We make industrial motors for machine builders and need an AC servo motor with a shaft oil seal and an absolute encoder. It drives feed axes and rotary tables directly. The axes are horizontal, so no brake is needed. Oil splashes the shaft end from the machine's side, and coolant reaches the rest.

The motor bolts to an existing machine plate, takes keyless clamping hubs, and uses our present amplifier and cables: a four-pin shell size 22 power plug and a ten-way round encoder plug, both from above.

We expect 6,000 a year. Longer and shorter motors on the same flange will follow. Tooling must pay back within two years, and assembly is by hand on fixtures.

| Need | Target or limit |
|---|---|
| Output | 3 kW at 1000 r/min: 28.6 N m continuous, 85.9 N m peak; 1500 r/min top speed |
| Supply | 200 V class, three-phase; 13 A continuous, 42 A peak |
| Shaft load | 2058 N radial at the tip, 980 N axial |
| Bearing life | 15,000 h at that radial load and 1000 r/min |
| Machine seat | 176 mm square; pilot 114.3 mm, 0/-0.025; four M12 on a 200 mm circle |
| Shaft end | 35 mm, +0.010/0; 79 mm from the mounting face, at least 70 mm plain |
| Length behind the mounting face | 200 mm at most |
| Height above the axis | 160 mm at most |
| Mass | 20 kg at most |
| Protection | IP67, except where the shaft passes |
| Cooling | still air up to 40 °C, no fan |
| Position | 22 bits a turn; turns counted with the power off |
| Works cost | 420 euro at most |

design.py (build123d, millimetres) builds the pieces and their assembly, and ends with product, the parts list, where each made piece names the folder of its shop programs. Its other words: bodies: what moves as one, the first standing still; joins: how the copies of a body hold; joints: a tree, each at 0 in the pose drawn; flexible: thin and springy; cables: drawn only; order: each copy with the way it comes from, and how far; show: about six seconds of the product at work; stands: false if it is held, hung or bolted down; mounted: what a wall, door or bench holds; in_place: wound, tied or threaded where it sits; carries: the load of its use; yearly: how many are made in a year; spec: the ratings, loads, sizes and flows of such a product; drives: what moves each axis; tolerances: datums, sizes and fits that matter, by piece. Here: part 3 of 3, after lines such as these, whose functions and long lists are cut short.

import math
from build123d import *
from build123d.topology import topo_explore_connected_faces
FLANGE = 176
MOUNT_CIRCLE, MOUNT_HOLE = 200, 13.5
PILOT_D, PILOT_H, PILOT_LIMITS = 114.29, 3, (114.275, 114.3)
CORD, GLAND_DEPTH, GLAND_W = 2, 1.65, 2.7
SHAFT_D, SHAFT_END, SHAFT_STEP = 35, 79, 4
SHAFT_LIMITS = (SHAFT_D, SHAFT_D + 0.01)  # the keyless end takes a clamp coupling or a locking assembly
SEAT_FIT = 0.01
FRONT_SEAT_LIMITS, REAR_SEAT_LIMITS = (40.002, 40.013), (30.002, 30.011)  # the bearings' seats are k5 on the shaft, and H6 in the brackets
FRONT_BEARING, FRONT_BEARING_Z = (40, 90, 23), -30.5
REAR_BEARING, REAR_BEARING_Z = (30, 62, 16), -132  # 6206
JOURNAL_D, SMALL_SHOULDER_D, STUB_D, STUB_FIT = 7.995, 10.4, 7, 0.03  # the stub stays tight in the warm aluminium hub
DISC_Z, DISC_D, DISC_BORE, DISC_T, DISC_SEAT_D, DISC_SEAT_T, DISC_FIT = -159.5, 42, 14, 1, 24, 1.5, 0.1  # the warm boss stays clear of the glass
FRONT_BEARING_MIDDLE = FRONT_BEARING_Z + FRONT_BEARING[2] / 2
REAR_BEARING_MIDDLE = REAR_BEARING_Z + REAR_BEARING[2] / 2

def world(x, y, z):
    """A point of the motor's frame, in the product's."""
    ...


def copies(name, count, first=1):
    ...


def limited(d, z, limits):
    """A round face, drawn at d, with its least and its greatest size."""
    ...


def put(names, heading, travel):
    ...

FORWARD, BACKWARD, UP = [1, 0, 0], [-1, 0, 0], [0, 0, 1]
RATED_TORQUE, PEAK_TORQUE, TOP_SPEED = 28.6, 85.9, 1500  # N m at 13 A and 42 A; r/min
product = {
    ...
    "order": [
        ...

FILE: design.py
        put("Power gasket-1", UP, 10), put("Power receptacle-1", UP, 25), put(copies("Power screw", 4), UP, 20),
        # shaft and spindle are both turned until their wide dogs point as drawn; the lead-ins take up 5 degrees, or 1 mm
        put("Coupling-1", BACKWARD, 20), put("@encoder", BACKWARD, 20), put(copies("Base screw", 4), BACKWARD, 25),
        put("Plug-1", UP, 10), put("@cover", BACKWARD, 35), put(copies("Cover screw", 4), BACKWARD, 25),
        put("Side label-1", [0, -1, 0], 10), put("Side label-2", [0, 1, 0], 10), put("Cap label-1", BACKWARD, 10), put(["Power cap-1", "Signal cap-1"], UP, 20),
    ],
    "show": [{"move": {"shaft": 90}, "seconds": 1}, {"move": {"shaft": -180}, "seconds": 1.5}, {"move": {"shaft": 1440}, "seconds": 3.5, "steady": True}],
    "tolerances": {
        "Front bracket": {"features": [limited(PILOT_D, PILOT_H / 2, PILOT_LIMITS), {"at": [FRONT_BEARING[1] / 2, 0, FRONT_BEARING_MIDDLE], "size": "H6"}]},
        "Rear bracket": {"features": [{"at": [REAR_BEARING[1] / 2, 0, REAR_BEARING_MIDDLE + side * GLAND_W], "size": "H6"} for side in (1, -1)]},
        "Shaft": {"features": [limited(sum(SHAFT_LIMITS) / 2, SHAFT_END / 2, SHAFT_LIMITS), limited(FRONT_BEARING[0] + SEAT_FIT, FRONT_BEARING_MIDDLE, FRONT_SEAT_LIMITS),
                               limited(REAR_BEARING[0] + SEAT_FIT, REAR_BEARING_MIDDLE, REAR_SEAT_LIMITS)]},
        # the stub's interference in the disc hub is small, so it is turned to a close band
        "Encoder spindle": {"features": [{"at": [(STUB_D + STUB_FIT) / 2, 0, DISC_Z], "size": "js7"}]},
    },
    "stands": False,
    "mounted": ["Front bracket-1"],
    "carries": [{"on": ["Shaft-1"], "newtons": 2058}],
    "spec": {
        "size": [257.5, FLANGE, 229], "grams": 20000, "volts": 200, "watts": 3000, "ip": 67,
        "mates": [["Front bracket-1", f"PCD {MOUNT_CIRCLE}"]],
        "loads": [{"on": "Shaft-1", "newtons": 2058, "way": [0, 0, -1], "at": world(0, 0, SHAFT_END)}, {"on": "Shaft-1", "newtons": 980, "way": BACKWARD, "at": world(0, 0, SHAFT_END)},
                  {"joint": "shaft", "newton_metres": PEAK_TORQUE}],
    },
}
